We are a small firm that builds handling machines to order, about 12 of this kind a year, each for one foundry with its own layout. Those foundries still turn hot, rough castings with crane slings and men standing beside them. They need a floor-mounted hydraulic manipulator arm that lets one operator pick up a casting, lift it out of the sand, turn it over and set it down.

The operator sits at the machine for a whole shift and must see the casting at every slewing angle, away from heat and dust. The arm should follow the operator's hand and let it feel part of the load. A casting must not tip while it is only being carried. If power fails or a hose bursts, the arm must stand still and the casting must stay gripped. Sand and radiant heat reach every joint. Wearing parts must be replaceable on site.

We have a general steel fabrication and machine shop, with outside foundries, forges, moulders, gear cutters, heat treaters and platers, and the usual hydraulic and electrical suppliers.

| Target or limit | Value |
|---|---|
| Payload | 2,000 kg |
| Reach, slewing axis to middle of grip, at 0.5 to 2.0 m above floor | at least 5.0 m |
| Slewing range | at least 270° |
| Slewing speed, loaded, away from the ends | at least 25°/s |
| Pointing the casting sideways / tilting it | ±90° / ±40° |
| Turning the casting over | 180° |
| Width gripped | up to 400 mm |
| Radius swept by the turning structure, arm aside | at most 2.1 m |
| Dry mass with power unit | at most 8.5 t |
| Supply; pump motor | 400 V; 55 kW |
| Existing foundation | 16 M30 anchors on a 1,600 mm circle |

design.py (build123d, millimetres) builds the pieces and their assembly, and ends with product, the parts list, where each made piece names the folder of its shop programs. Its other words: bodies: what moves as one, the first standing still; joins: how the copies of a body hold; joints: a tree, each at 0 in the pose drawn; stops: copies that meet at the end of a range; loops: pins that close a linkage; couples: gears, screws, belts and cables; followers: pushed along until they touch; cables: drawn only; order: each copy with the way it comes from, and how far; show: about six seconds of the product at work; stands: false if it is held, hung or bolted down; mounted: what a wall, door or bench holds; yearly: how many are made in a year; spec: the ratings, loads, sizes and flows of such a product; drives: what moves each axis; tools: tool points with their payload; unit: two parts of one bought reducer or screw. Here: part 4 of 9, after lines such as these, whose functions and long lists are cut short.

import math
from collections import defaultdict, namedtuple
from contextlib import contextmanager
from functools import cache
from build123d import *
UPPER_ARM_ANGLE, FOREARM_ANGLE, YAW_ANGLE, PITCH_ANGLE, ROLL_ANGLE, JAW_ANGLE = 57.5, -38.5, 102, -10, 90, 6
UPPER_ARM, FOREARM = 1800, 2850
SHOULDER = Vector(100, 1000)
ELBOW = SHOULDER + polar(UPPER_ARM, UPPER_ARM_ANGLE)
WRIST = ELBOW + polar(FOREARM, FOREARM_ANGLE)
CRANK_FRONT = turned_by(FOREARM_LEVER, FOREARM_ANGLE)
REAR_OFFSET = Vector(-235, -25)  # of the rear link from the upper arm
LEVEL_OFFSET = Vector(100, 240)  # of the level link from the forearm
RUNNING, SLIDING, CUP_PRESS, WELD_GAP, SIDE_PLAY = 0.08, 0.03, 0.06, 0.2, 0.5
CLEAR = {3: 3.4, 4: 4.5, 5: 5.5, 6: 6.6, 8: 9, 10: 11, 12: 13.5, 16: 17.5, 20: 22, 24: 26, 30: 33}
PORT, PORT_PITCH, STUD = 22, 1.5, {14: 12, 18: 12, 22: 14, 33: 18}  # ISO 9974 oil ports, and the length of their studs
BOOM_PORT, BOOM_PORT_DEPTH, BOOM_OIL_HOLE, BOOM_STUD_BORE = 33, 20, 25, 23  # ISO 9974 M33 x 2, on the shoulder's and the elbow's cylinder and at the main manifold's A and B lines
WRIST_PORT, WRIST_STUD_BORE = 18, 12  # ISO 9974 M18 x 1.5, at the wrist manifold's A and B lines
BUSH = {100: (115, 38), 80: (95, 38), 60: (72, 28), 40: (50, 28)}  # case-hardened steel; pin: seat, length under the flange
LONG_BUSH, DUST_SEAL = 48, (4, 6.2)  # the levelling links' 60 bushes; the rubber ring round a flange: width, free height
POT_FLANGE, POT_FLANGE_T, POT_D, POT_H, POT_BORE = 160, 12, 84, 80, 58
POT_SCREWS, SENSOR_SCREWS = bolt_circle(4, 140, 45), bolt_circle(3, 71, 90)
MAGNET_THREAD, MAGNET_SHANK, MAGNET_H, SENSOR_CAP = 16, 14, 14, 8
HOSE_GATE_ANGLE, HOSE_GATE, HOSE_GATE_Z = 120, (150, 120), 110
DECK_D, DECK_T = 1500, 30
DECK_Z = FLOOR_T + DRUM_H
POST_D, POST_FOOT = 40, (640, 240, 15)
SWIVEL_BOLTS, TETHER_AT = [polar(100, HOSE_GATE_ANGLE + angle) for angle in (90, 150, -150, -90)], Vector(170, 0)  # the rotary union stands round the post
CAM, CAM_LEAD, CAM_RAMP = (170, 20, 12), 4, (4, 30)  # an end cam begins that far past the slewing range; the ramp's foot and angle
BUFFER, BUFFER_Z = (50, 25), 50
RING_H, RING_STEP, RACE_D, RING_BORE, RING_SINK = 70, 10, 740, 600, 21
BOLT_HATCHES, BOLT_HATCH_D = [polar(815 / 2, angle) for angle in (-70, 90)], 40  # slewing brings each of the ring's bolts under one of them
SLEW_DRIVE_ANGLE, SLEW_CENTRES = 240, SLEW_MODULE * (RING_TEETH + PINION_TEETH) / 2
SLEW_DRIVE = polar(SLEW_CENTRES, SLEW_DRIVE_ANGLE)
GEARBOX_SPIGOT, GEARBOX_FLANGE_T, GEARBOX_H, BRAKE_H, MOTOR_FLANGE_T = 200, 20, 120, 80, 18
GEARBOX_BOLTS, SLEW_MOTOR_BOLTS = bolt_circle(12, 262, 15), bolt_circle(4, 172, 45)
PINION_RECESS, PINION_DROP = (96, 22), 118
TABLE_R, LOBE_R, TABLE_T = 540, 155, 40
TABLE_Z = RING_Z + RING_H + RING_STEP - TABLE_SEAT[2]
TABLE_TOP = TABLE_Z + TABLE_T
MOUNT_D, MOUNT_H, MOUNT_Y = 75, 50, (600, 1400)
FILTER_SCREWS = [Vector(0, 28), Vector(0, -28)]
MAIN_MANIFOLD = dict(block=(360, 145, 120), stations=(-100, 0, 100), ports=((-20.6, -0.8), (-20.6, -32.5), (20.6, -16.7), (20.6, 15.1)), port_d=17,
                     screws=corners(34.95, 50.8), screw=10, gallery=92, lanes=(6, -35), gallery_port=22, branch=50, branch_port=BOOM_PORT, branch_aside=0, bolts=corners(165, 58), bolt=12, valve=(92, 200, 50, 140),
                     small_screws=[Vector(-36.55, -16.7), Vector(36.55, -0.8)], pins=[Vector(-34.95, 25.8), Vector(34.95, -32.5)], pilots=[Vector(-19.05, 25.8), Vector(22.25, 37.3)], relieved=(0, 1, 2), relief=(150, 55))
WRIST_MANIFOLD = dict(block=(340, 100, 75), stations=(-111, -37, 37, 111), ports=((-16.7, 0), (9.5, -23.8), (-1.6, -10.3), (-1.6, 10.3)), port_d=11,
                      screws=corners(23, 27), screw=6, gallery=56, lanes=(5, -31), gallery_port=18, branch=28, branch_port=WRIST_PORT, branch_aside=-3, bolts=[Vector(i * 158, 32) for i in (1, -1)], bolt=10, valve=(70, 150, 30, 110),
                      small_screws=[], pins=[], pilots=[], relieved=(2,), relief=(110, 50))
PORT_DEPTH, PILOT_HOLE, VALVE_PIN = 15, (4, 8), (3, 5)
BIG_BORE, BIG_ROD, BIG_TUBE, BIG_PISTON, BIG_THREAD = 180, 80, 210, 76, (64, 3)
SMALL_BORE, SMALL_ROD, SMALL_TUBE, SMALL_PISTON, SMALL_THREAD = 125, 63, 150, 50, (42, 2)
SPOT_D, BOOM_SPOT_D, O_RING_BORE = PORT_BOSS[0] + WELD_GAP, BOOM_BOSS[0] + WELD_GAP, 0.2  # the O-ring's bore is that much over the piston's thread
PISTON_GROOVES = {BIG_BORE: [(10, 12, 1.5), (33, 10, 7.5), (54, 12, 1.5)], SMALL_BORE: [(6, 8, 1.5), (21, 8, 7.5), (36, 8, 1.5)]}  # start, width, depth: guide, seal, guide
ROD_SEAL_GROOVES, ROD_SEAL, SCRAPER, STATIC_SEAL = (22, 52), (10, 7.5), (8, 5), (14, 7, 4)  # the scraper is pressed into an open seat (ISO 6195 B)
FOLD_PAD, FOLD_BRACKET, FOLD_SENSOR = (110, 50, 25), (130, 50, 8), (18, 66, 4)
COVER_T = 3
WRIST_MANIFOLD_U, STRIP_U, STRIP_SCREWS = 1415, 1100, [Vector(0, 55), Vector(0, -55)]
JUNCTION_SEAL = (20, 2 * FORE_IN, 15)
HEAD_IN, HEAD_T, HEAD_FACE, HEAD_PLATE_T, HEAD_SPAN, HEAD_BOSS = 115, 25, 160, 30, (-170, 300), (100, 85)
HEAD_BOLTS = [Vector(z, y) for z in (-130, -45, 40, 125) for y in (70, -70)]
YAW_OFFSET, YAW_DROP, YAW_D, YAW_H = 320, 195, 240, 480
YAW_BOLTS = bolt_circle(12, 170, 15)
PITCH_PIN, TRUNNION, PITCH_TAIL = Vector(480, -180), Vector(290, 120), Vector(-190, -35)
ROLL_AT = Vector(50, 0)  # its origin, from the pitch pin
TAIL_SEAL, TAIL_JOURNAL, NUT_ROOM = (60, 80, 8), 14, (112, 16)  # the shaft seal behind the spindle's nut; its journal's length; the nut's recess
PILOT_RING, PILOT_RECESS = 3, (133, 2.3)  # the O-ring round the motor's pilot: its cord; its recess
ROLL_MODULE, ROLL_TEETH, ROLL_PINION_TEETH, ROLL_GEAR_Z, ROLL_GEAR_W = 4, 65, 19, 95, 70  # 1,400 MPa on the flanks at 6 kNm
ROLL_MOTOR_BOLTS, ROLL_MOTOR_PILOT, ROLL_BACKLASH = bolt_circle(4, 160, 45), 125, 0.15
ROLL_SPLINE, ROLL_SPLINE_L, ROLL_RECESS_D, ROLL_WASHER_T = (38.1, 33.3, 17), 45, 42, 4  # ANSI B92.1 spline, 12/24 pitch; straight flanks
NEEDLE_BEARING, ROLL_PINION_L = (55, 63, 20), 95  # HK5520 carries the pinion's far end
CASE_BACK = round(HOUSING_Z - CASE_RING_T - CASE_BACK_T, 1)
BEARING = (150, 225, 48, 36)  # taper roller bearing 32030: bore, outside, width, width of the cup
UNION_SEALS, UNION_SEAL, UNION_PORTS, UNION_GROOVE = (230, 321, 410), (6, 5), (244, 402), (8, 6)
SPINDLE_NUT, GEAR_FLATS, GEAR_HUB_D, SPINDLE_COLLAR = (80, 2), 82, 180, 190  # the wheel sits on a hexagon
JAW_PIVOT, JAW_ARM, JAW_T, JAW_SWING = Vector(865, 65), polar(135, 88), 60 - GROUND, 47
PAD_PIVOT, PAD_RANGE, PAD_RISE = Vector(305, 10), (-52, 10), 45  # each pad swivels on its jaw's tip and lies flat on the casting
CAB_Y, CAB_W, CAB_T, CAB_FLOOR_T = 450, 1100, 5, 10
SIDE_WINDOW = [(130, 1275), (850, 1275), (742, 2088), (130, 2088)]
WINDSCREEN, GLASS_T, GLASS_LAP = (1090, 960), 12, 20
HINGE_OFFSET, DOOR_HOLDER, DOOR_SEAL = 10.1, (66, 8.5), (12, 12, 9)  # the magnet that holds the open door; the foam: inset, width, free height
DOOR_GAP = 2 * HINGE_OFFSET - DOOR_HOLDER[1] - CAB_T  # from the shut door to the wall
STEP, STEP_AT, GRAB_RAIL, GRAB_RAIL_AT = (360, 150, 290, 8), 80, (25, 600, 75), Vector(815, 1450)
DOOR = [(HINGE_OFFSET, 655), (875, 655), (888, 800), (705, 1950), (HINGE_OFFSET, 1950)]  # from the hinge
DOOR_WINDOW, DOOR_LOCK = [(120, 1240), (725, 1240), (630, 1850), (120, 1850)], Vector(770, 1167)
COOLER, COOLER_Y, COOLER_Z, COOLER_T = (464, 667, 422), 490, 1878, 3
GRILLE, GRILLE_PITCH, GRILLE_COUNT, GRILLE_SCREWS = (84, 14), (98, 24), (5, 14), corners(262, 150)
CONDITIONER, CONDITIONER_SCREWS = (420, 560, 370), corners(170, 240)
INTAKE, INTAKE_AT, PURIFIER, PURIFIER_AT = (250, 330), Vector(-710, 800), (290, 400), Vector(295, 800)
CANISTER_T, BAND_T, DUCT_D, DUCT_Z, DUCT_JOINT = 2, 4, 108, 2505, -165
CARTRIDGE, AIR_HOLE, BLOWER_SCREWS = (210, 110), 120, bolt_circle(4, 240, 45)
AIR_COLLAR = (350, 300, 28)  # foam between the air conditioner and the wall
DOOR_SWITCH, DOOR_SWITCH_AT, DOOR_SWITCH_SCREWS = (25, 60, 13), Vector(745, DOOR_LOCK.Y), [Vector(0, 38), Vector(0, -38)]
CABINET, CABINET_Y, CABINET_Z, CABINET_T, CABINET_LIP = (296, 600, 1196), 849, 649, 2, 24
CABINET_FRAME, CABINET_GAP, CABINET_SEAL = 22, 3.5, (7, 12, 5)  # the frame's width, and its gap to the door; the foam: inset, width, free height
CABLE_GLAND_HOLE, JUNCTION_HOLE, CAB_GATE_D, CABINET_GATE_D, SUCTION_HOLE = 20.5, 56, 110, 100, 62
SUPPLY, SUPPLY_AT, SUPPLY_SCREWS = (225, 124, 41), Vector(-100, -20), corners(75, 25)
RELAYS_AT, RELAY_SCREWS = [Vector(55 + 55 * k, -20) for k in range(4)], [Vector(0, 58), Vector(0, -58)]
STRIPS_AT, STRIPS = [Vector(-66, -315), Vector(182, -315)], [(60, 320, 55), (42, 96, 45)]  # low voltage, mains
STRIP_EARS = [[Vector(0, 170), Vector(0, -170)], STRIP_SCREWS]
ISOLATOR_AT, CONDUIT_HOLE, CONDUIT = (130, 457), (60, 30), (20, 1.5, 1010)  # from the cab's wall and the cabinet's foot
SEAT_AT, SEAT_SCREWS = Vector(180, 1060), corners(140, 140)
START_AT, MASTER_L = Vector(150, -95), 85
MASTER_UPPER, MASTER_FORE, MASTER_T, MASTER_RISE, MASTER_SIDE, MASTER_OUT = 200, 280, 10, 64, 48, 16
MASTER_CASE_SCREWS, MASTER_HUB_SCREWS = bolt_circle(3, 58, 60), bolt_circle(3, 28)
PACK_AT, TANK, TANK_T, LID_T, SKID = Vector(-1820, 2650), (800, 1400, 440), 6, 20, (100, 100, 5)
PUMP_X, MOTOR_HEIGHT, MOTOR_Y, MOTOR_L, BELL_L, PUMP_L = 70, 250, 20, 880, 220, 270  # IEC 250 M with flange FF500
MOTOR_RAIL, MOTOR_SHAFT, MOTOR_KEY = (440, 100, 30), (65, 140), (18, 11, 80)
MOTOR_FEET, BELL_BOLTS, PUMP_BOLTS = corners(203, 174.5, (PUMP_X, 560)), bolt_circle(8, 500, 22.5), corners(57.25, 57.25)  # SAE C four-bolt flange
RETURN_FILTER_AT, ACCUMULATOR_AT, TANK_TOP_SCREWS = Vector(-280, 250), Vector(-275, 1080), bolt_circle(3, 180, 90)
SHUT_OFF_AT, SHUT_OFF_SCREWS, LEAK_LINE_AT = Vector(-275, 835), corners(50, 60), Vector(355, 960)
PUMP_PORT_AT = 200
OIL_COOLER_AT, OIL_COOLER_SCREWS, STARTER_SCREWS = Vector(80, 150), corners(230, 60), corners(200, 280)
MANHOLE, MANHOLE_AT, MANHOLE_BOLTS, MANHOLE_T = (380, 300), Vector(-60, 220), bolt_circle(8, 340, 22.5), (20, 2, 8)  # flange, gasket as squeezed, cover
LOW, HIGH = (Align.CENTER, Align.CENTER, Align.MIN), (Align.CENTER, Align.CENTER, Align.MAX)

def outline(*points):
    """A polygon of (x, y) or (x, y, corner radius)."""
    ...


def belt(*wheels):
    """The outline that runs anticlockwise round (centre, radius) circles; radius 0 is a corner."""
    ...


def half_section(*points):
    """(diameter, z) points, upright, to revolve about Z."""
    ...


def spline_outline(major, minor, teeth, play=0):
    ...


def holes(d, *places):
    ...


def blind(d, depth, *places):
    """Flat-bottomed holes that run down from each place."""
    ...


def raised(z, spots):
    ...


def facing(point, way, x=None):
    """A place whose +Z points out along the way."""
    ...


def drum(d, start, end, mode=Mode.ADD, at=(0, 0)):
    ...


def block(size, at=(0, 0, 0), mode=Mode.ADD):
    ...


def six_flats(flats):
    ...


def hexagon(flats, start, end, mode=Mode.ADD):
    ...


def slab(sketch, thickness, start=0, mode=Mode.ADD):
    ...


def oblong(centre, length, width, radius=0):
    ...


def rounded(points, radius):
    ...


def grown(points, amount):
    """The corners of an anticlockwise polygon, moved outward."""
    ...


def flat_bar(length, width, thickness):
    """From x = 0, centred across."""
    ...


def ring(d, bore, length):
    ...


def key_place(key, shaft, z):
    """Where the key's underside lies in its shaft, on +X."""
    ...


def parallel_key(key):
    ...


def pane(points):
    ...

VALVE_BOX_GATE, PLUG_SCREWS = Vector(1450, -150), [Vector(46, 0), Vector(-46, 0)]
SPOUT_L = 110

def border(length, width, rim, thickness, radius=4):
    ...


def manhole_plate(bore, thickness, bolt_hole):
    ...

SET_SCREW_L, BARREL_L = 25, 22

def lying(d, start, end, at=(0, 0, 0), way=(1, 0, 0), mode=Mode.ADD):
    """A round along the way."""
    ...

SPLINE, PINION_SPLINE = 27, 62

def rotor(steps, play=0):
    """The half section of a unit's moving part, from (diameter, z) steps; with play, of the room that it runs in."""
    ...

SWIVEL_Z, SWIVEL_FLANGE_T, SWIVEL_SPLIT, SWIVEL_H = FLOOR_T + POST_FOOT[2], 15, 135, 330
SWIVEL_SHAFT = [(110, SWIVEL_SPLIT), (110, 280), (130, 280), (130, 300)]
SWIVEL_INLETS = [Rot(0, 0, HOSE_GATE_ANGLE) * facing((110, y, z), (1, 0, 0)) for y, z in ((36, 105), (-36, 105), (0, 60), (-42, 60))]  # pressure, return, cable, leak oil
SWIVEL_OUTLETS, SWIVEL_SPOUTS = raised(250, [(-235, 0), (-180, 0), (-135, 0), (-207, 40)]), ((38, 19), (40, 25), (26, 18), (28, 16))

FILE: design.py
def make_swivel_stator():
    """Rotary union and slip ring in one; the sensor's post stands in its bore."""
    with BuildPart() as stator:
        revolve(rotor([(230, 0), (230, SWIVEL_FLANGE_T), (170, SWIVEL_FLANGE_T), (170, SWIVEL_SPLIT), *SWIVEL_SHAFT]), Axis.Z)
        slab(Rot(0, 0, HOSE_GATE_ANGLE) * oblong((70, 0), 80, 124, 6), 90, 42)
        for at, spout in zip(SWIVEL_INLETS, SWIVEL_SPOUTS):
            add(at * ring(*spout, 25))
        holes(POST_D + 4, (0, 0))
        drum(POST_D + 30, 0, 15, Mode.SUBTRACT)  # clears the post's weld
        holes(CLEAR[12], *SWIVEL_BOLTS)
    return stator.part


TETHER_H = TABLE_Z - SWIVEL_Z


def make_swivel_rotor():
    """The turntable takes it round by the tether."""
    with BuildPart() as case:
        drum(170, SWIVEL_SPLIT + SIDE_PLAY, SWIVEL_H)
        slab(oblong((-160, 15), 200, 86, 6), 80, 170)
        for at, spout in zip(SWIVEL_OUTLETS, SWIVEL_SPOUTS):
            add(at * ring(*spout, 25))
        slab(belt(((0, 0), 20), (TETHER_AT, 20)), 6, SWIVEL_H - 6)
        drum(30, SWIVEL_H, TETHER_H, at=TETHER_AT)
        revolve(rotor(SWIVEL_SHAFT, 0.05), Axis.Z, mode=Mode.SUBTRACT)
        holes(POST_D + 4, (0, 0))
        blind(12, 22, *raised(TETHER_H, [TETHER_AT]))
    return case.part


def make_buffer_foot():
    with BuildPart() as foot:
        drum(BUFFER[0], 0, 3)
        drum(10, -15, 0)
    return foot.part


def make_buffer_rubber():
    with BuildPart() as rubber:
        drum(BUFFER[0], 3, BUFFER[1])
        fillet(rubber.edges().sort_by(Axis.Z)[-1], 4)
    return rubber.part


def make_access_plug():
    with BuildPart() as plug:
        revolve(half_section((0, -12), (BOLT_HATCH_D - 2, -12), (BOLT_HATCH_D + 0.4, -9), (BOLT_HATCH_D + 0.4, 0), (BOLT_HATCH_D + 8, 0), (BOLT_HATCH_D + 6, 3), (0, 3)), Axis.Z)
    return plug.part


PINION_TOP, MOTOR_SEAT = RING_H - PINION_DROP, GEARBOX_H + BRAKE_H
OUTPUT_END = PINION_RECESS[1] - PINION_DROP + SIDE_PLAY
GEARBOX_OUTPUT = [(90, PINION_TOP), (90, 10), (180, 10), (180, 50)]
GEARBOX_INPUT = [(70, 50.5), (70, 95), (50, 95), (50, MOTOR_SEAT - 10)]
SLEW_ROTOR = [(35, -5), (35, 30), (100, 30), (100, 130)]


def make_slew_gearbox():
    with BuildPart() as case:
        revolve(half_section((0, -TABLE_T), (GEARBOX_SPIGOT - 0.1, -TABLE_T), (GEARBOX_SPIGOT - 0.1, 0), (290, 0), (290, GEARBOX_FLANGE_T), (226, GEARBOX_FLANGE_T), (226, 58), (236, 58), (236, 72), (226, 72),
                             (226, 104), (236, 104), (236, GEARBOX_H), (0, GEARBOX_H)), Axis.Z)
        for steps in (GEARBOX_OUTPUT, GEARBOX_INPUT):
            revolve(rotor(steps, 0.05), Axis.Z, mode=Mode.SUBTRACT)
        drum(70.1, 50, 51, Mode.SUBTRACT)
        holes(CLEAR[12], *GEARBOX_BOLTS)
        blind(12, 28, *raised(GEARBOX_H, SLEW_MOTOR_BOLTS))
    return case.part


def make_slew_gearbox_output():
    with BuildPart() as shaft:
        revolve(rotor(GEARBOX_OUTPUT), Axis.Z)
        hexagon(PINION_SPLINE, OUTPUT_END, PINION_TOP)
        blind(16, 30, facing((0, 0, OUTPUT_END), (0, 0, -1)))
    return shaft.part


def make_slew_gearbox_input():
    with BuildPart() as shaft:
        revolve(rotor(GEARBOX_INPUT), Axis.Z)
        hexagon(SPLINE + 0.06, MOTOR_SEAT - 52, MOTOR_SEAT, Mode.SUBTRACT)
    return shaft.part


BRAKE_PORTS, BRAKE_COIL = raised(47, [(138, 12), (138, -12)]), facing((130, 80, 25), (0, 1, 0))  # pilot, vent


def make_slew_brake():
    """With its release valve on the side."""
    with BuildPart() as brake:
        revolve(half_section((52, 0), (222, 0), (222, 50), (204, 58), (204, BRAKE_H), (52, BRAKE_H)), Axis.Z)
        block((48, 50, 44), (128, 0, 3))
        add(BRAKE_COIL * FLIP * ring(32, 0, 60))
        holes(CLEAR[12], *SLEW_MOTOR_BOLTS)
    return brake.part


SLEW_PORTS = raised(215, [(30, 10), (-30, 10)])


def make_slew_motor():
    """With its crossport relief block on top."""
    with BuildPart() as motor:
        slab(oblong((0, 0), 156, 156, 18), MOTOR_FLANGE_T)
        revolve(half_section((0, MOTOR_FLANGE_T), (128, MOTOR_FLANGE_T), (140, 50), (140, 145), (124, 165), (0, 165)), Axis.Z)
        slab(oblong((0, 0), 110, 100, 6), 50, 165)
        lying(27, -80, 80, (0, -20, 190))
        blind(PORT, PORT_DEPTH, *SLEW_PORTS)
        revolve(rotor(SLEW_ROTOR, 0.05), Axis.Z, mode=Mode.SUBTRACT)
        holes(CLEAR[12], *SLEW_MOTOR_BOLTS)
    return motor.part


def make_slew_motor_shaft():
    with BuildPart() as shaft:
        revolve(rotor(SLEW_ROTOR), Axis.Z)
        hexagon(SPLINE, -48, -5)
    return shaft.part


YAW_FOOT = YAW_OFFSET - HEAD_FACE - HEAD_PLATE_T
YAW_SHAFT = [(79.9, -10), (79.9, 0), (220, 0), (220, 45), (130, 45), (130, 400), (190, 400), (190, 440), (80, 440), (80, YAW_H)]
YAW_FOOT_HOLES = [facing((-YAW_FOOT, spot.Y, YAW_DROP + spot.X), (-1, 0, 0)) for spot in HEAD_BOLTS]
YAW_PORTS = raised(450, [(-112, -98), (-80, -120)])


def make_yaw_actuator():
    """The output's face lies on z = 0; the block over the foot, clear of the pitch cylinder's sweep, is the load-holding valve."""
    with BuildPart() as case:
        revolve(half_section((0, 25), (YAW_D + 12, 25), (YAW_D + 12, 80), (YAW_D, 86), (YAW_D, YAW_H - 56), (YAW_D + 12, YAW_H - 50), (YAW_D + 12, YAW_H - 6), (YAW_D, YAW_H), (0, YAW_H)), Axis.Z)
        block((YAW_FOOT, 220, 330), (-YAW_FOOT / 2, 0, 30))
        block((66, 60, 90), (-93, -105, 360))
        for port in YAW_PORTS:
            add(port * ring(20, 8, 25))
        revolve(rotor(YAW_SHAFT, 0.05), Axis.Z, mode=Mode.SUBTRACT)
        blind(24, 34, *YAW_FOOT_HOLES)
        blind(8, 18, *raised(YAW_H, POT_SCREWS))
    return case.part


def make_yaw_actuator_shaft():
    with BuildPart() as shaft:
        revolve(rotor(YAW_SHAFT), Axis.Z)
        blind(20, 36, *[facing(spot, (0, 0, -1)) for spot in YAW_BOLTS])
        blind(MAGNET_THREAD, 18, (0, 0, YAW_H))
    return shaft.part


ROLL_SHOULDER, ROLL_MOTOR_FLANGE_T, ROLL_MOTOR_L = ROLL_GEAR_Z - CASE_BACK, 20, 300
ROLL_SHAFT_END = ROLL_SHOULDER + ROLL_SPLINE_L - SIDE_PLAY
ROLL_ROTOR = [(100, -190), (100, -110), (46, -110), (46, ROLL_SHOULDER)]
ROLL_PORTS = [facing((side * 22, -92, -130), (0, 0, -1)) for side in (1, -1)]
ROLL_DRAIN, ROLL_BRAKE_COIL = facing((38, -90, -100), (1, 0, 0)), facing((-80, -88, -100), (-1, 0, 0))


def make_roll_motor():
    """The flange's face lies on z = 0; the brake is its far end, and the block underneath has the holding and release valves."""
    with BuildPart() as motor:
        slab(oblong((0, 0), 143, 143, 14), ROLL_MOTOR_FLANGE_T, -ROLL_MOTOR_FLANGE_T)
        revolve(rotor([(126, -ROLL_MOTOR_L), (140, 7 - ROLL_MOTOR_L), (140, -226), (134, -226), (134, -222), (140, -222), (140, -70), (ROLL_MOTOR_PILOT - 0.1, -60), (ROLL_MOTOR_PILOT - 0.1, 10)]), Axis.Z)
        block((76, 50, 60), (0, -82, -130))
        for port in ROLL_PORTS:
            add(port * ring(20, 10, 25))
        add(ROLL_DRAIN * ring(14, 6, 8))
        add(ROLL_BRAKE_COIL * FLIP * ring(30, 0, 45))
        revolve(rotor(ROLL_ROTOR, 0.05), Axis.Z, mode=Mode.SUBTRACT)
        holes(CLEAR[12], *ROLL_MOTOR_BOLTS)
    return motor.part


def make_roll_motor_shaft():
    with BuildPart() as shaft:
        revolve(rotor(ROLL_ROTOR), Axis.Z)
        slab(spline_outline(*ROLL_SPLINE), ROLL_SHAFT_END - ROLL_SHOULDER, ROLL_SHOULDER)
        blind(12, 22, (0, 0, ROLL_SHAFT_END))
    return shaft.part


def make_bearing_cone():
    """With its rollers."""
    bore, _, width, cup = BEARING
    with BuildPart() as cone:
        revolve(half_section((bore, 0), (186, 0), (212, width - cup), (196, width - 4), (172, width), (bore, width)), Axis.Z)
    return cone.part


def make_bearing_cup():
    _, d, width, cup = BEARING
    with BuildPart() as part:
        revolve(half_section((212.1, width - cup), (d, width - cup), (d, width), (194.1, width)), Axis.Z)
    return part.part


def make_needle_bearing():
    bore, d, width = NEEDLE_BEARING
    return ring(d, bore, width)


@cache
def dust_seal(pin):
    """Stretched over a bush's flange; its lip bears on the fork."""
    rim, (width, high) = BUSH[pin][0] + 16, DUST_SEAL
    with BuildPart() as part:
        revolve(half_section((rim - 0.6, 0), (rim + 2 * width, 0), (rim + 2 * width, 3), (rim + 5, high), (rim + 3, high), (rim + 1, 3), (rim - 0.6, 3)), Axis.Z)
    return part.part


@cache
def seal(base, face, width):
    """Sits in its groove on the base diameter; its lip bears on the face diameter."""
    lip = face + 0.2 * (face - base)
    heel = face - 0.2 * (face - base)
    with BuildPart() as part:
        revolve(half_section((base, 0.2), (heel, 0.2), (lip, width / 2), (heel, width - 0.2), (base, width - 0.2)), Axis.Z)
    return part.part


def piston_seal(bore):
    _, width, depth = PISTON_GROOVES[bore][1]
    return seal(bore - 2 * depth, bore, width)


def guide_ring(bore):
    _, width, depth = PISTON_GROOVES[bore][0]
    return ring(bore - 0.06, bore - 2 * depth, width - 0.1)


def rod_seal(rod):
    return seal(rod + 2 * ROD_SEAL[1], rod, ROD_SEAL[0])


def scraper(rod):
    """Its lip stands outside the gland."""
    width, seat = SCRAPER[0], rod + 2 * SCRAPER[1]
    with BuildPart() as part:
        revolve(half_section((rod + 2, 0), (seat + 0.2, 0), (seat + 0.2, width), (rod + 4, width), (rod - 0.6, width + 3), (rod - 0.6, width + 1.5), (rod + 2, width / 2)), Axis.Z)
    return part.part


def gland_seal(bore):
    return seal(bore - 2 * STATIC_SEAL[2], bore, STATIC_SEAL[1])


def o_ring(bore):
    d, pitch = BIG_THREAD if bore == BIG_BORE else SMALL_THREAD
    return seal(d - 2 * pitch, d + O_RING_BORE, 2.5 * pitch)


def make_union_seal():
    return seal(BEARING[0] + 2 * UNION_SEAL[1], BEARING[0], UNION_SEAL[0])


LIP_SEAL_W = 16


def shaft_seal(shaft, d, width):
    """Its open side lies on z = 0, toward the oil."""
    back, wall = width - width / 5, (d - shaft) / 6
    with BuildPart() as part:
        revolve(half_section((d, 0), (d, width), (shaft + 2, width), (shaft - 0.6, 0.4 * width), (shaft + wall, 0.3 * width), (shaft + wall + 2, back), (d - wall, back), (d - wall, 0)), Axis.Z)
    return part.part


def make_lip_seal():
    return shaft_seal(SPINDLE_COLLAR, BEARING[1], LIP_SEAL_W)


def make_tail_seal():
    return shaft_seal(*TAIL_SEAL)


def make_pilot_ring():
    """Lies on z = 0."""
    with BuildPart() as cord:
        with Locations((0, 0, PILOT_RING / 2)):
            Torus((ROLL_MOTOR_PILOT + PILOT_RING) / 2, PILOT_RING / 2)
    return cord.part


# ================================================================ bought: oil circuit
BANJO_TAIL, TEE_TAIL, ELBOW_TAIL, UNION_TAIL = Vector(70, 0, 26), Vector(0, 0, 70), Vector(30, 0, 40), Vector(0, 0, 28)
COIL_END = Vector(-68, 0, BANJO_TAIL.Z)
BOOM_BANJO_TAIL = Vector(75, 0, 30)
BOOM_COIL_END = Vector(-75, 0, BOOM_BANJO_TAIL.Z)


def valve_face(kind):
    """The screw holes and locating pins of a valve or plate that lies on z = 0."""
    holes(CLEAR[kind["screw"]], *kind["screws"])
    for spot in kind["small_screws"]:
        holes(CLEAR[6], spot)
    for spot in kind["pins"]:
        drum(VALVE_PIN[0], -VALVE_PIN[1], 0, at=spot)


def servo_valve(kind):
    width, length, foot, high = kind["valve"]
    with BuildPart() as valve:
        slab(oblong((0, 0), width, length, 6), foot)
        slab(oblong((0, 0), 60, 2 * kind["screws"][0].Y - 2.4 * kind["screw"], 6), high - foot - 12, foot)
        drum(22, high - 12, high)
        valve_face(kind)
        blind(kind["port_d"], foot / 2, *[facing(port, (0, 0, -1)) for port in kind["ports"]])
    return valve.part


def relief_plate(kind):
    """The ports pass through; a cartridge at each end serves A and B."""
    (width, reach, _, _), (length, high) = kind["valve"], kind["relief"]
    with BuildPart() as plate:
        slab(oblong((0, 0), width, length, 4), high)
        for side in (1, -1):
            extrude(facing((0, side * length / 2, high / 2), (0, side, 0)) * six_flats(27), (reach - length) / 2)
        valve_face(kind)
        holes(kind["port_d"], *kind["ports"])
        for spot in kind["pins"]:
            blind(*PILOT_HOLE, spot + Vector(0, 0, high))
    return plate.part


def make_main_relief_plate():
    return relief_plate(MAIN_MANIFOLD)


def make_wrist_relief_plate():
    return relief_plate(WRIST_MANIFOLD)


def make_main_valve():
    return servo_valve(MAIN_MANIFOLD)


def make_wrist_valve():
    return servo_valve(WRIST_MANIFOLD)


@cache
def make_holding_valve():
    """A banjo with a seat valve inside, which its coil holds open."""
    with BuildPart() as valve:
        drum(PORT, -STUD[PORT], 0)
        drum(32, 0, 4)
        slab(oblong((0, 0), 46, 46, 8), 44, 4)
        hexagon(30, 48, 60)
        lying(28, 0, BANJO_TAIL.X, (0, 0, BANJO_TAIL.Z))
        lying(34, COIL_END.X, 0, (0, 0, COIL_END.Z))
        blind(14, 44, facing((0, 0, -STUD[PORT]), (0, 0, -1)))
    return valve.part


@cache
def make_boom_holding_valve():
    """The same in the size for the boom's cylinders; its low head passes under the shoulder cylinder's base eye."""
    with BuildPart() as valve:
        drum(BOOM_PORT, -STUD[BOOM_PORT], 0)
        drum(44, 0, 4)
        slab(oblong((0, 0), 60, 60, 10), 52, 4)
        hexagon(41, 56, 64)
        lying(42, 0, BOOM_BANJO_TAIL.X, (0, 0, BOOM_BANJO_TAIL.Z))
        lying(34, BOOM_COIL_END.X, 0, (0, 0, BOOM_COIL_END.Z))
        blind(BOOM_STUD_BORE, 60, facing((0, 0, -STUD[BOOM_PORT]), (0, 0, -1)))
    return valve.part


@cache
def make_main_tee():
    """Swivel tee; the pressure sensor points to +X."""
    with BuildPart() as tee:
        drum(BOOM_PORT, -STUD[BOOM_PORT], 0)
        hexagon(41, 0, 16)
        drum(42, 16, TEE_TAIL.Z)
        lying(22, 0, 65, (0, 0, 42))
        holes(BOOM_STUD_BORE, (0, 0))
    return tee.part


@cache
def make_wrist_tee():
    """The hose leaves toward +X, the pressure sensor points the other way."""
    with BuildPart() as tee:
        drum(WRIST_PORT, -STUD[WRIST_PORT], 0)
        hexagon(24, 0, 10)
        drum(22, 10, 30)
        block((26, 26, 26), (0, 0, ELBOW_TAIL.Z - 13))
        lying(22, 0, ELBOW_TAIL.X, (0, 0, ELBOW_TAIL.Z))
        lying(18, -38, 0, (0, 0, ELBOW_TAIL.Z))
        blind(WRIST_STUD_BORE, 52, facing((0, 0, -STUD[WRIST_PORT]), (0, 0, -1)))
    return tee.part


def hose_union(thread):
    with BuildPart() as union:
        drum(thread, -STUD[thread], 0)
        hexagon({18: 24, 22: 27}[thread], 0, 12)
        drum(thread + 2, 12, UNION_TAIL.Z)
        holes(thread - 8, (0, 0))
    return union.part


def screw_plug(thread):
    with BuildPart() as plug:
        drum(thread, -STUD[thread], 0)
        drum(thread + 5, 0, 4)
        hexagon(thread // 2 - 1, -3, 4, Mode.SUBTRACT)
    return plug.part


def make_grip_accumulator():
    """Makes up what seeps past the union while the jaws hold"""
    with BuildPart() as vessel:
        drum(PORT, -STUD[PORT], 0)
        hexagon(30, 0, 18)
        revolve(rotor([(30, 18), (84, 36), (105, 62), (105, 98), (84, 124), (28, 138), (28, 150)]), Axis.Z)
        blind(10, 30, facing((0, 0, -STUD[PORT]), (0, 0, -1)))
    return vessel.part


FILTER_DROP = 55
FILTER_PORTS = [facing((side * 20, 50, -FILTER_DROP), (0, 1, 0)) for side in (1, -1)]


def make_pressure_filter():
    """Its element is drawn out to the rear, through the cap on the head"""
    with BuildPart() as part:
        slab(oblong((0, 0), 100, 100, 12), 100, -100)
        add(facing((50, 0, -FILTER_DROP), (1, 0, 0)) * Solid.revolve(half_section((0, 0), (70, 0), (70, 25), (105, 70), (105, 160), (80, 175), (0, 175)).face(), 360, Axis.Z))
        lying(78, -58, 0, (0, 0, -FILTER_DROP))
        extrude(facing((-58, 0, -FILTER_DROP), (-1, 0, 0)) * six_flats(30), 12)
        for port in FILTER_PORTS:
            add(port * ring(34, 16, 25))
        blind(10, 20, *FILTER_SCREWS)
    return part.part


# ================================================================ bought: sensors and electrics
SWITCH_REACH = TABLE_TOP - DECK_Z - DECK_T - CAM[2] + 4
SENSOR_PLUG = Vector(0, 0, SENSOR_CAP + 6)


@cache
def make_angle_sensor():
    """Its cap bears on z = 0."""
    with BuildPart() as sensor:
        drum(POT_BORE - 0.1, MAGNET_H + 2 - POT_H, 0)
        drum(POT_D, 0, SENSOR_CAP)
        drum(16, SENSOR_CAP, SENSOR_PLUG.Z)
        holes(CLEAR[5], *SENSOR_SCREWS)
    return sensor.part


def make_sensor_magnet():
    with BuildPart() as magnet:
        drum(MAGNET_THREAD, -MAGNET_SHANK, 0)
        hexagon(22, 0, 6)
        drum(16, 6, MAGNET_H)
    return magnet.part


PLUNGER_COLLAR, PLUNGER_TRAVEL = (16, -80, -76), 7


def make_limit_switch():
    """Hangs from z = 0, roller down; it trips at 2 of its 7 mm. A cam presses it in by 4."""
    d, low, high = PLUNGER_COLLAR
    with BuildPart() as switch:
        slab(oblong((0, 0), 40, 44, 4), 88, -88)
        block((30, 30, 14), (0, 0, -102))
        drum(12.1, -102, low, Mode.SUBTRACT)
        drum(d + 0.1, low, high + PLUNGER_TRAVEL, Mode.SUBTRACT)
        blind(6, 14, (0, 14), (0, -14))
    return switch.part


def make_limit_switch_plunger():
    with BuildPart() as plunger:
        drum(*PLUNGER_COLLAR)
        drum(12, 12 - SWITCH_REACH, PLUNGER_COLLAR[1])
        lying(20, -4, 4, (0, 0, 10 - SWITCH_REACH))
    return plunger.part


def make_fold_sensor():
    """Its face lies on z = 0."""
    d, length, _ = FOLD_SENSOR
    with BuildPart() as sensor:
        drum(d, 0, length - 12)
        drum(12, length - 12, length)
    return sensor.part


def make_sensor_nut():
    with BuildPart() as part:
        hexagon(24, 0, 4)
        holes(FOLD_SENSOR[0], (0, 0))
    return part.part


PLUG_ENTRY = Vector(0, 40, 24)


def make_harness_plug():
    with BuildPart() as plug:
        slab(oblong((0, 0), 108, 44, 6), 5)
        slab(oblong((0, 0), 76, 44, 6), 38, 5)
        lying(30, 0, PLUG_ENTRY.Y, (0, 0, PLUG_ENTRY.Z), (0, 1, 0))
        holes(CLEAR[5], *PLUG_SCREWS)
    return plug.part

def rail_device(size, ears):
    with BuildPart() as device:
        slab(oblong((0, 0), size[0], 2 * ears[0].Y + 14, 2), 5)
        block(size)
        holes(CLEAR[4], *ears)
    return device.part


RELAY, BREAKER, STRIP = (45, 99, 114), (36, 90, 70), STRIPS[1]


def make_safety_relay():
    return rail_device(RELAY, RELAY_SCREWS)


def make_limit_relay():
    return rail_device(RELAY, RELAY_SCREWS)


def make_contactor():
    return rail_device(RELAY, RELAY_SCREWS)


def make_mains_breaker():
    return rail_device(BREAKER, RELAY_SCREWS)


def make_control_breaker():
    return rail_device(RELAY, RELAY_SCREWS)


def make_overload_relay():
    return rail_device(RELAY, RELAY_SCREWS)


def make_door_switch():
    return rail_device(DOOR_SWITCH, DOOR_SWITCH_SCREWS)


def make_terminal_block():
    return rail_device(STRIP, STRIP_SCREWS)


def make_signal_strip():
    return rail_device(STRIPS[0], STRIP_EARS[0])


def make_power_supply():
    with BuildPart() as supply:
        Box(*SUPPLY, align=LOW)
        block((14, 90, 15), (SUPPLY[0] / 2 - 7, 0, SUPPLY[2] - 15), Mode.SUBTRACT)
        blind(4, 5, *[facing(spot, (0, 0, -1)) for spot in SUPPLY_SCREWS])
    return supply.part


CABLE_GLAND_L = 24


def make_cable_gland():
    """Its hexagon bears on z = 0."""
    with BuildPart() as gland:
        revolve(rotor([(20, -10), (20, 0), (22, 0), (22, CABLE_GLAND_L - 5), (15, CABLE_GLAND_L)]), Axis.Z)
        for start, end in ((0, 4), (9, 17)):
            hexagon(24, start, end)
        holes(10, (0, 0))
    return gland.part


def make_gland_nut():
    with BuildPart() as part:
        hexagon(24, 0, 4)
        holes(20, (0, 0))
    return part.part


GROMMETS = {"Junction": (JUNCTION_HOLE, COVER_T), "Floor": (CAB_GATE_D, CAB_FLOOR_T), "Wall": (CABINET_GATE_D, CAB_T + CABINET_T), "Suction": (SUCTION_HOLE, LID_T)}  # hole, wall


def grommet(name):
    """Sits in a wall that lies under z = 0."""
    hole, wall = GROMMETS[name]
    bore, lip = hole - 5, hole + 5
    with BuildPart() as part:
        revolve(half_section((bore, 2), (lip, 2), (lip, 0), (hole, 0), (hole, -wall), (lip, -wall), (lip, -wall - 2), (bore, -wall - 2)), Axis.Z)
    return part.part


def make_conduit_bush():
    """Pushed into the conduit's end at z = 0."""
    bore = CONDUIT[0] - 2 * CONDUIT[1]
    with BuildPart() as part:
        revolve(half_section((bore - 4, -12), (bore + 0.2, -12), (bore + 0.2, 0), (CONDUIT[0] - 1, 0), (CONDUIT[0] - 1, 3), (bore - 4, 3)), Axis.Z)
    return part.part


def panel_head(*steps):
    """Goes through a 22 mm panel hole (IEC 60947-5-1); the panel's face is z = 0."""
    with BuildPart() as head:
        revolve(rotor([(PORT, -BARREL_L), (PORT, 0), *steps]), Axis.Z)
    return head.part


def make_isolator_knob():
    return panel_head((50, 0), (50, 10), (72, 10), (72, 30), (62, 38))


def make_stop_button():
    return panel_head((30, 0), (30, 16), (40, 16), (40, 26), (28, 33))


def make_start_button():
    return panel_head((30, 0), (30, 10), (24, 10), (24, 13))


def make_contact_block():
    """Its ring nut draws the head against the panel."""
    with BuildPart() as part:
        drum(32, 0, 12)
        block((42, 36, 48), (0, 0, 12))
        drum(PORT, 0, BARREL_L, Mode.SUBTRACT)
    return part.part


LATCH_SQUARE, LATCH_NUT, TONGUE_AT, TONGUE_HUB = 10, 6, 2 * CAB_T + DOOR_GAP, 34  # the tongue rides up on the wall and draws the door 2.3 into its seal
LATCH_SPINDLE = [(15, -TONGUE_AT), (15, -4), (18, -4), (18, 3), (15, 3), (15, 6.2), (22, 6.2), (22, 40)]


def make_latch_rose():
    """The door's outer face is z = 0."""
    with BuildPart() as rose:
        revolve(rotor([(PORT, -CAB_T - LATCH_NUT), (PORT, 0), (44, 0), (44, 6)]), Axis.Z)
        revolve(rotor(LATCH_SPINDLE, 0.05), Axis.Z, mode=Mode.SUBTRACT)
    return rose.part


def make_latch_handle():
    with BuildPart() as handle:
        revolve(rotor(LATCH_SPINDLE), Axis.Z)
        slab(belt(((0, 0), 13), ((-115, 0), 10)), 14, 32)
        block((LATCH_SQUARE, LATCH_SQUARE, 20), (0, 0, -TONGUE_AT - 20))
        blind(5, 12, facing((0, 0, -TONGUE_AT - 20), (0, 0, -1)))
    return handle.part


def make_latch_nut():
    with BuildPart() as part:
        hexagon(27, 0, LATCH_NUT)
        holes(PORT, (0, 0))
    return part.part


def make_latch_tongue():
    """With the inner handle; the tongue's leading edge is a ramp."""
    with BuildPart() as tongue:
        extrude(Plane.XZ * outline((-11, 0), (3, 0), (11, 3), (11, 5), (-11, 5)), 50, dir=(0, 1, 0))
        drum(26, 0, TONGUE_HUB + 12)
        slab(belt(((0, 0), 13), ((-115, 0), 10)), 12, TONGUE_HUB)
        block((LATCH_SQUARE + 0.1, LATCH_SQUARE + 0.1, 20), mode=Mode.SUBTRACT)
        holes(CLEAR[5], (0, 0))
        drum(11, 25, TONGUE_HUB + 12, Mode.SUBTRACT)
    return tongue.part


# ================================================================ bought: cab fittings
def make_side_window():
    return pane(SIDE_WINDOW)


def make_windscreen():
    return pane([(i * WINDSCREEN[0] / 2, j * WINDSCREEN[1] / 2) for i, j in ((-1, -1), (1, -1), (1, 1), (-1, 1))])


def make_door_window():
    return pane(DOOR_WINDOW)


def make_hinge_pin_half():
    with BuildPart() as half:
        revolve(rotor([(6, -70), (20, -58), (20, 0), (11.9, 0), (11.9, 48)]), Axis.Z)
    return half.part


def make_hinge_cap_half():
    with BuildPart() as half:
        revolve(rotor([(20, 0), (20, 58), (6, 70)]), Axis.Z)
        drum(12, 0, 50, Mode.SUBTRACT)
    return half.part


def make_door_seal():
    inset, width, high = DOOR_SEAL
    with BuildPart() as foam:
        slab(rounded(grown(DOOR, -inset), 20), high)
        slab(rounded(grown(DOOR, -inset - width), 20 - width), high, mode=Mode.SUBTRACT)
    return foam.part


def make_door_holder():
    with BuildPart() as magnet:
        drum(DOOR_HOLDER[0], 0, DOOR_HOLDER[1])
        fillet(magnet.edges().sort_by(Axis.Z)[-1], 2)
        holes(6, (0, 0))
    return magnet.part


def make_grab_rail():
    """Its feet stand on z = 0."""
    d, length, out = GRAB_RAIL
    with BuildPart() as rail:
        with BuildLine(Plane.YZ):
            FilletPolyline((-length / 2, 0), (-length / 2, out), (length / 2, out), (length / 2, 0), radius=2 * d)
        with BuildSketch():
            with Locations((0, -length / 2)):
                Circle(d / 2)
                Circle(d / 2 - 2.5, mode=Mode.SUBTRACT)
        sweep()
    return rail.part


def make_cabinet_seal():
    inset, width, high = CABINET_SEAL
    return border(CABINET[1] - 2 * inset, CABINET[2] + 2 * CABINET_T - 2 * inset, width, high)


def make_junction_seal():
    return flat_bar(*JUNCTION_SEAL)


MOUNT_PLATE = 3


def make_mount_foot():
    with BuildPart() as foot:
        drum(MOUNT_D, 0, MOUNT_PLATE)
        drum(12, -15, 0)
    return foot.part


def make_mount_rubber():
    with BuildPart() as rubber:
        drum(MOUNT_D, MOUNT_PLATE, MOUNT_H - MOUNT_PLATE)
        drum(22, MOUNT_H - 21, MOUNT_H, Mode.SUBTRACT)
    return rubber.part


def make_mount_head():
    with BuildPart() as head:
        drum(MOUNT_D, MOUNT_H - MOUNT_PLATE, MOUNT_H)
        drum(22, MOUNT_H - 21, MOUNT_H)
        blind(12, 17, (0, 0, MOUNT_H))
    return head.part


CONDITIONER_BACK = (COOLER[0] - COOLER_T) / 2
GRILLE_POSTS = [facing((-CONDITIONER_BACK, spot.X, COOLER[2] / 2 - COOLER_T + spot.Y), (-1, 0, 0)) for spot in GRILLE_SCREWS]


def make_air_conditioner():
    with BuildPart() as unit:
        slab(oblong((0, 0), *CONDITIONER[:2], 6), CONDITIONER[2])
        for post in GRILLE_POSTS:
            add(post * Pos(0, 0, -25) * ring(16, 0, 25))
        for face in (1, -1):
            lying(300, CONDITIONER[0] / 2 - 40, CONDITIONER[0] / 2, (0, 0, CONDITIONER[2] / 2), (face, 0, 0), Mode.SUBTRACT)
        blind(6, 14, *GRILLE_POSTS)
        blind(8, 16, *[facing(spot, (0, 0, -1)) for spot in CONDITIONER_SCREWS])
    return unit.part


SPOUT_START, CUFF = INTAKE_AT.X + INTAKE[0] / 2 - 20, 30
DUCT_HOSE_L = DUCT_JOINT - SPOUT_START - SPOUT_L + 2 * CUFF


def make_duct_hose():
    folds = [(DUCT_D + (24 if k % 2 else 8), CUFF + k * (DUCT_HOSE_L - 2 * CUFF) / 32) for k in range(33)]
    with BuildPart() as hose:
        revolve(half_section((DUCT_D - 0.6, 0), (DUCT_D + 8, 0), *folds, (DUCT_D + 8, DUCT_HOSE_L), (DUCT_D - 0.6, DUCT_HOSE_L)), Axis.Z)
    return hose.part


def make_duct_clip():
    with BuildPart() as clip:
        add(ring(DUCT_D + 10, DUCT_D + 8, 12))
        block((24, 10, 12), (0, DUCT_D / 2 + 9.2, 0))
    return clip.part


def make_duct_coupling():
    with BuildPart() as band:
        add(Pos(0, 0, -20) * ring(DUCT_D + 2, DUCT_D, 40))
        block((24, 10, 40), (0, DUCT_D / 2 + 5.2, -20))
    return band.part


def clamping_ring(d):
    """Draws the two bands of a canister together; they meet on z = 0."""
    rim, wall = d + 22, 1
    upper = [(rim + 2 * wall, BAND_T + wall), (d + 8, BAND_T + wall), (d + 8, BAND_T), (rim, BAND_T)]
    with BuildPart() as part:
        revolve(half_section(*upper, *[(across_it, -z) for across_it, z in upper[::-1]]), Axis.Z)
        block((70, 8, 2 * BAND_T), (0, -rim / 2 - 4.2, -BAND_T))
    return part.part


def make_intake_ring():
    return clamping_ring(INTAKE[0])


def make_purifier_ring():
    return clamping_ring(PURIFIER[0])


def make_air_filter():
    """Its spigot sits in the roof, and the purifier's lid holds it down."""
    d, bore = CARTRIDGE
    with BuildPart() as cartridge:
        revolve(half_section((bore, 1 - CAB_T), (AIR_HOLE - 0.4, 1 - CAB_T), (AIR_HOLE - 0.4, 0), (d, 0), (d, PURIFIER[1]), (0, PURIFIER[1]), (0, PURIFIER[1] - 10), (bore, PURIFIER[1] - 10)), Axis.Z)
    return cartridge.part


BLOWER, BLOWER_FLANGE = (200, 90), (260, 3)


def make_blower():
    with BuildPart() as fan:
        drum(BLOWER_FLANGE[0], 0, BLOWER_FLANGE[1])
        drum(BLOWER[0], BLOWER_FLANGE[1], BLOWER[1])
        holes(CARTRIDGE[1], (0, 0))
        holes(CLEAR[5], *BLOWER_SCREWS)
    return fan.part


def make_air_collar():
    return ring(*AIR_COLLAR)


def make_seat():
    """Faces +X."""
    with BuildPart() as seat:
        slab(oblong((0, 0), 320, 320, 15), 8)
        slab(oblong((0, 0), 220, 220, 30), 322, 8)
        extrude(Plane.XZ * outline((-250, 330, 30), (240, 330, 30), (250, 450, 40), (-170, 430, 40), (-250, 1080, 35), (-340, 1070, 35)), 235, both=True)
        for side in (1, -1):
            slab(oblong((-50, side * 255), 380, 60, 20), 40, 640)
        blind(CLEAR[10], 8, *raised(8, SEAT_SCREWS))
    return seat.part


MASTER_ROTOR = [(48, -40), (48, -20), (40, -20), (40, MASTER_OUT)]


def make_master_actuator():
    """Its face lies on z = 0."""
    with BuildPart() as case:
        drum(70, -MASTER_L, 0)
        revolve(rotor(MASTER_ROTOR, 0.05), Axis.Z, mode=Mode.SUBTRACT)
        blind(5, 13, *MASTER_CASE_SCREWS)
    return case.part


def make_master_actuator_output():
    with BuildPart() as output:
        revolve(rotor(MASTER_ROTOR), Axis.Z)
        blind(5, 13, *raised(MASTER_OUT, MASTER_HUB_SCREWS))
    return output.part


def make_master_handle():
    """Hub, gimbal and grip with trigger; the grip points to +Y, and the release button lies sunk in its top."""
    with BuildPart() as handle:
        drum(40, -25, 0)
        slab(oblong((0, 0), 56, 56, 8), 56, -81)
        add(facing((0, 28, -53), (0, 1, 0)) * Solid.revolve(rotor([(44, 0), (22, 24), (34, 40), (38, 95), (42, 125), (26, 138)]).face(), 360, Axis.Z))
        block((14, 26, 14), (22, 125, -60))
        add(facing((0, 166, -53), (0, -1, 0)) * ring(18, 12, 4), mode=Mode.SUBTRACT)
        blind(5, 13, *MASTER_HUB_SCREWS)
    return handle.part


# ================================================================ bought: power pack
PUMP_AXIS = facing((PUMP_X, MOTOR_Y + MOTOR_L, MOTOR_HEIGHT), (0, 1, 0), (1, 0, 0))  # over the rails
MOTOR_FOOT_T, MOTOR_FLANGE, BELL_T, PUMP_FLANGE_T, MOTOR_KEY_Z = 30, (550, 22), 25, 20, 95
MOTOR_ROTOR = [(80, -800), (80, -700), (260, -700), (260, -150), (80, -150), (80, 0), (MOTOR_SHAFT[0], 0), MOTOR_SHAFT]
PUMP_ROTOR = [(35, -12), (35, 60), (100, 60), (100, 140)]
OIL_COOLER, STARTER = (520, 200, 420), (500, 680, 290)


def make_pump_motor():
    """Stands on z = 0, placed as on the lid."""
    with BuildPart() as motor:
        add(PUMP_AXIS * Solid.revolve(rotor([(400, -MOTOR_L), (470, 45 - MOTOR_L), (470, 200 - MOTOR_L), (420, 200 - MOTOR_L), (420, -70), (340, -60), (340, -MOTOR_FLANGE[1]), (MOTOR_FLANGE[0], -MOTOR_FLANGE[1]), (MOTOR_FLANGE[0], 0)]).face(), 360, Axis.Z))
        for k in range(20):
            add(PUMP_AXIS * Rot(0, 0, 18 * k + 9) * Pos(200, -3, 215 - MOTOR_L) * Solid.make_box(36, 6, MOTOR_L - 300))
        add(PUMP_AXIS * Pos(0, 0, -MOTOR_L) * ring(360, 90, 8), mode=Mode.SUBTRACT)
        for side in (1, -1):
            block((110, 420, MOTOR_FOOT_T), (PUMP_X + side * 185, 560, 0))
            block((24, 300, 110), (PUMP_X + side * 142, 560, MOTOR_FOOT_T))
        block((230, 230, 150), (PUMP_X, 680, MOTOR_HEIGHT + 190))
        add(PUMP_AXIS * Solid.revolve(rotor(MOTOR_ROTOR, 0.05).face(), 360, Axis.Z), mode=Mode.SUBTRACT)
        blind(24, MOTOR_FOOT_T, *raised(MOTOR_FOOT_T, MOTOR_FEET))
        blind(18.5, MOTOR_FLANGE[1], *[PUMP_AXIS * Pos(spot) for spot in BELL_BOLTS])
    return motor.part


MOTOR_KEY_SEAT = key_place(MOTOR_KEY, MOTOR_SHAFT[0], MOTOR_KEY_Z)
COUPLING_SCREW = facing((MOTOR_KEY_SEAT.position.X + MOTOR_KEY[1] + SET_SCREW_L, 0, MOTOR_KEY_Z), (1, 0, 0))


def make_pump_motor_shaft():
    with BuildPart() as shaft:
        revolve(rotor(MOTOR_ROTOR), Axis.Z)
        add(MOTOR_KEY_SEAT * parallel_key(MOTOR_KEY), mode=Mode.SUBTRACT)
    return shaft.part


def make_coupling():
    bore, end = MOTOR_SHAFT[0] + SLIDING, MOTOR_SHAFT[1]
    with BuildPart() as coupling:
        revolve(half_section((bore, 50), (110, 50), (110, 110), (135, 110), (135, 165), (80, 165), (80, 186), (0, 186), (0, end), (bore, end)), Axis.Z)
        block((2 * MOTOR_KEY[1], MOTOR_KEY[0], end - 50), (MOTOR_KEY_SEAT.position.X + 0.2, 0, 50), Mode.SUBTRACT)
        hexagon(SPLINE + 0.06, end, 186, Mode.SUBTRACT)
        blind(12, SET_SCREW_L + 5, COUPLING_SCREW)
    return coupling.part


def make_pump_shaft():
    with BuildPart() as shaft:
        revolve(rotor(PUMP_ROTOR), Axis.Z)
        hexagon(SPLINE, -72, -12)
    return shaft.part


def make_bell_housing():
    with BuildPart() as bell:
        revolve(half_section((330, 0), (MOTOR_FLANGE[0], 0), (MOTOR_FLANGE[0], BELL_T), (360, BELL_T), (230, BELL_L), (127, BELL_L), (127, BELL_L - 30), (205, BELL_L - 30)), Axis.Z)
        holes(16, *BELL_BOLTS)
        blind(12, 26, *raised(BELL_L, PUMP_BOLTS))
    return bell.part


PUMP_PORTS = [facing((x, y, PUMP_PORT_AT), (x, y, 0)) for x, y in ((0, 95), (-100, 0), (100, 0))]  # suction, pressure, leak oil


def make_pump():
    with BuildPart() as pump:
        slab(oblong((0, 0), 146, 146, 14), PUMP_FLANGE_T)
        revolve(rotor([(126.9, -10), (126.9, 80), (190, 100), (190, 150)]), Axis.Z)
        slab(oblong((0, 0), 200, 190, 25), PUMP_L - 150, 150)
        block((60, 50, 130), (0, -118, 120))
        for port, d in zip(PUMP_PORTS, (64, 36, 24)):
            add(port * ring(d, d - 14, 20))
        revolve(rotor(PUMP_ROTOR, 0.05), Axis.Z, mode=Mode.SUBTRACT)
        blind(CLEAR[12], PUMP_FLANGE_T, *raised(PUMP_FLANGE_T, PUMP_BOLTS))
    return pump.part


def tank_top_unit(steps):
    with BuildPart() as unit:
        revolve(rotor(steps), Axis.Z)
        blind(CLEAR[10], 12, *raised(12, TANK_TOP_SCREWS))
        lying(40, 0, 90, (0, 0, 55), (0, -1, 0))
    return unit.part


def make_return_filter():
    return tank_top_unit([(110, -300), (130, -280), (130, 0), (210, 0), (210, 12), (140, 12), (140, 100), (60, 115)])


def make_accumulator():
    """On its safety and dump block."""
    return tank_top_unit([(210, 0), (210, 12), (110, 12), (110, 110), (70, 110), (70, 140), (170, 175), (220, 250), (220, 730), (170, 805), (50, 840), (50, 870)])


SHUT_OFF_PORTS = [facing((0, 50, 55), (0, 1, 0)), facing((35, 0, 34), (1, 0, 0))]  # inlet, outlet
SHUT_OFF_PLUGS = [facing((22, 22, 140), (1, 0, 0)), facing((15, -28, 150), (1, 0, 0))]  # coil, pressure switch


def make_shut_off_valve():
    with BuildPart() as valve:
        slab(oblong((0, 0), 130, 150, 8), 12)
        slab(oblong((0, 0), 70, 100, 4), 88, 12)
        drum(44, 100, 165, at=(0, 22))
        block((30, 30, 70), (0, -28, 100))
        for port in SHUT_OFF_PORTS:
            add(port * ring(38, 19, 20))
        holes(CLEAR[10], *SHUT_OFF_SCREWS)
    return valve.part


def make_oil_cooler():
    with BuildPart() as cooler:
        slab(oblong((0, 0), *OIL_COOLER[:2], 8), OIL_COOLER[2])
        lying(360, OIL_COOLER[1] / 2 - 30, OIL_COOLER[1] / 2, (0, 0, OIL_COOLER[2] / 2), (0, -1, 0), Mode.SUBTRACT)
        lying(120, 0, OIL_COOLER[1] / 2, (0, 0, OIL_COOLER[2] / 2), (0, -1, 0))
        blind(10, 20, *[facing(spot, (0, 0, -1)) for spot in OIL_COOLER_SCREWS])
    return cooler.part


def make_starter_box():
    width, high, depth = STARTER
    with BuildPart() as starter:
        slab(oblong((0, 0), width, high, 6), depth - 22)
        slab(oblong((0, 0), width - 30, high - 30, 6), 4, depth - 22)
        slab(oblong((0, 0), width - 6, high - 6, 6), 18, depth - 18)
        blind(10, 20, *[facing(spot, (0, 0, -1)) for spot in STARTER_SCREWS])
    return starter.part


def make_manhole_gasket():
    return manhole_plate(MANHOLE[1] + 8, 1.2 * MANHOLE_T[1], CLEAR[10])


def make_sight_glass():
    with BuildPart() as glass:
        drum(PORT, -STUD[PORT], 0)
        hexagon(32, 0, 10)
        blind(18, 3, (0, 0, 10))
    return glass.part


# ================================================================ frames
UP, DOWN, NEAR, FLIP = (0, 0, 1), (0, 0, -1), (0, -1, 0), Rot(180, 0, 0)
ALONG, SIDEWAYS = Rot(0, 90, 0), Rot(90, 0, 0)  # the first lays +Z along +X, the second lays it along -Y


def heading(way):
    return math.degrees(math.atan2(way.Y, way.X))


def upright(point=(0, 0), angle=0):
    """A frame in the boom's plane; its +Z points to the near side, away from the cab."""
    return SIDEWAYS * Pos(Vector(point)) * Rot(0, 0, angle)


def across(frame, point, angle=0):
    """For a plate that spans between two side plates; its thickness lies left of the angle."""
    return frame * Pos(Vector(point)) * Rot(0, 0, angle) * Rot(-90, 0, 0)


def plates(frame, inner, thickness):
    return [frame * Pos(0, 0, inner), frame * Pos(0, 0, -inner - thickness)]


def outward(frame, half):
    return [frame * Pos(0, 0, half), frame * FLIP * Pos(0, 0, half)]


def inward(frame, half):
    return [at * FLIP for at in outward(frame, half)]


def on(frame, spots, z=0):
    return [frame * at for at in raised(z, spots)]


def point(frame, *spot):
    return (frame * Pos(*spot)).position


def way_of(frame, way=UP):
    return point(frame, way) - frame.position


def xyz(vector):
    return [round(v, 5) + 0.0 for v in Vector(vector)]


BOOM, TABLE = upright(), Pos(0, 0, TABLE_TOP)
DRIVE = TABLE * Pos(SLEW_DRIVE) * Rot(0, 0, SLEW_DRIVE_ANGLE)
CRANK, ARM, APEX = upright(SHOULDER), upright(SHOULDER, UPPER_ARM_ANGLE), upright(ELBOW)
FRONT, REAR = upright(SHOULDER + CRANK_FRONT, UPPER_ARM_ANGLE), upright(SHOULDER + REAR_OFFSET, UPPER_ARM_ANGLE)
FORE, LEVEL, HEAD = upright(ELBOW, FOREARM_ANGLE), upright(ELBOW + LEVEL_OFFSET, FOREARM_ANGLE), upright(WRIST)
SHOULDER_HUB, ELBOW_HUB, WRIST_HUB = ARM * Rot(0, 0, 90), FORE * Rot(0, 0, 4), FORE * Pos(FOREARM, 0) * Rot(0, 0, 90)  # the cross pins lie along X; the elbow's goes in between the apex's ties
YAW = Pos(WRIST.X + YAW_OFFSET, 0, WRIST.Y - YAW_DROP)
YOKE = YAW * Rot(0, 0, YAW_ANGLE)
YOKE_SIDE = YOKE * SIDEWAYS
PITCH_AXIS = YOKE_SIDE * Pos(PITCH_PIN)
CRADLE = PITCH_AXIS * Rot(0, 0, PITCH_ANGLE)
ROLL = CRADLE * Pos(ROLL_AT) * ALONG
GRIPPER = CRADLE * Pos(ROLL_AT) * Rot(ROLL_ANGLE, 0, 0)
KEYED = Rot(0, 0, -90)  # brings the roll gears into mesh
HALVES = [GRIPPER, GRIPPER * FLIP]
JAWS = [half * Pos(JAW_PIVOT) * Rot(0, 0, JAW_ANGLE) for half in HALVES]
PADS = [jaw * Pos(PAD_PIVOT) for jaw in JAWS]
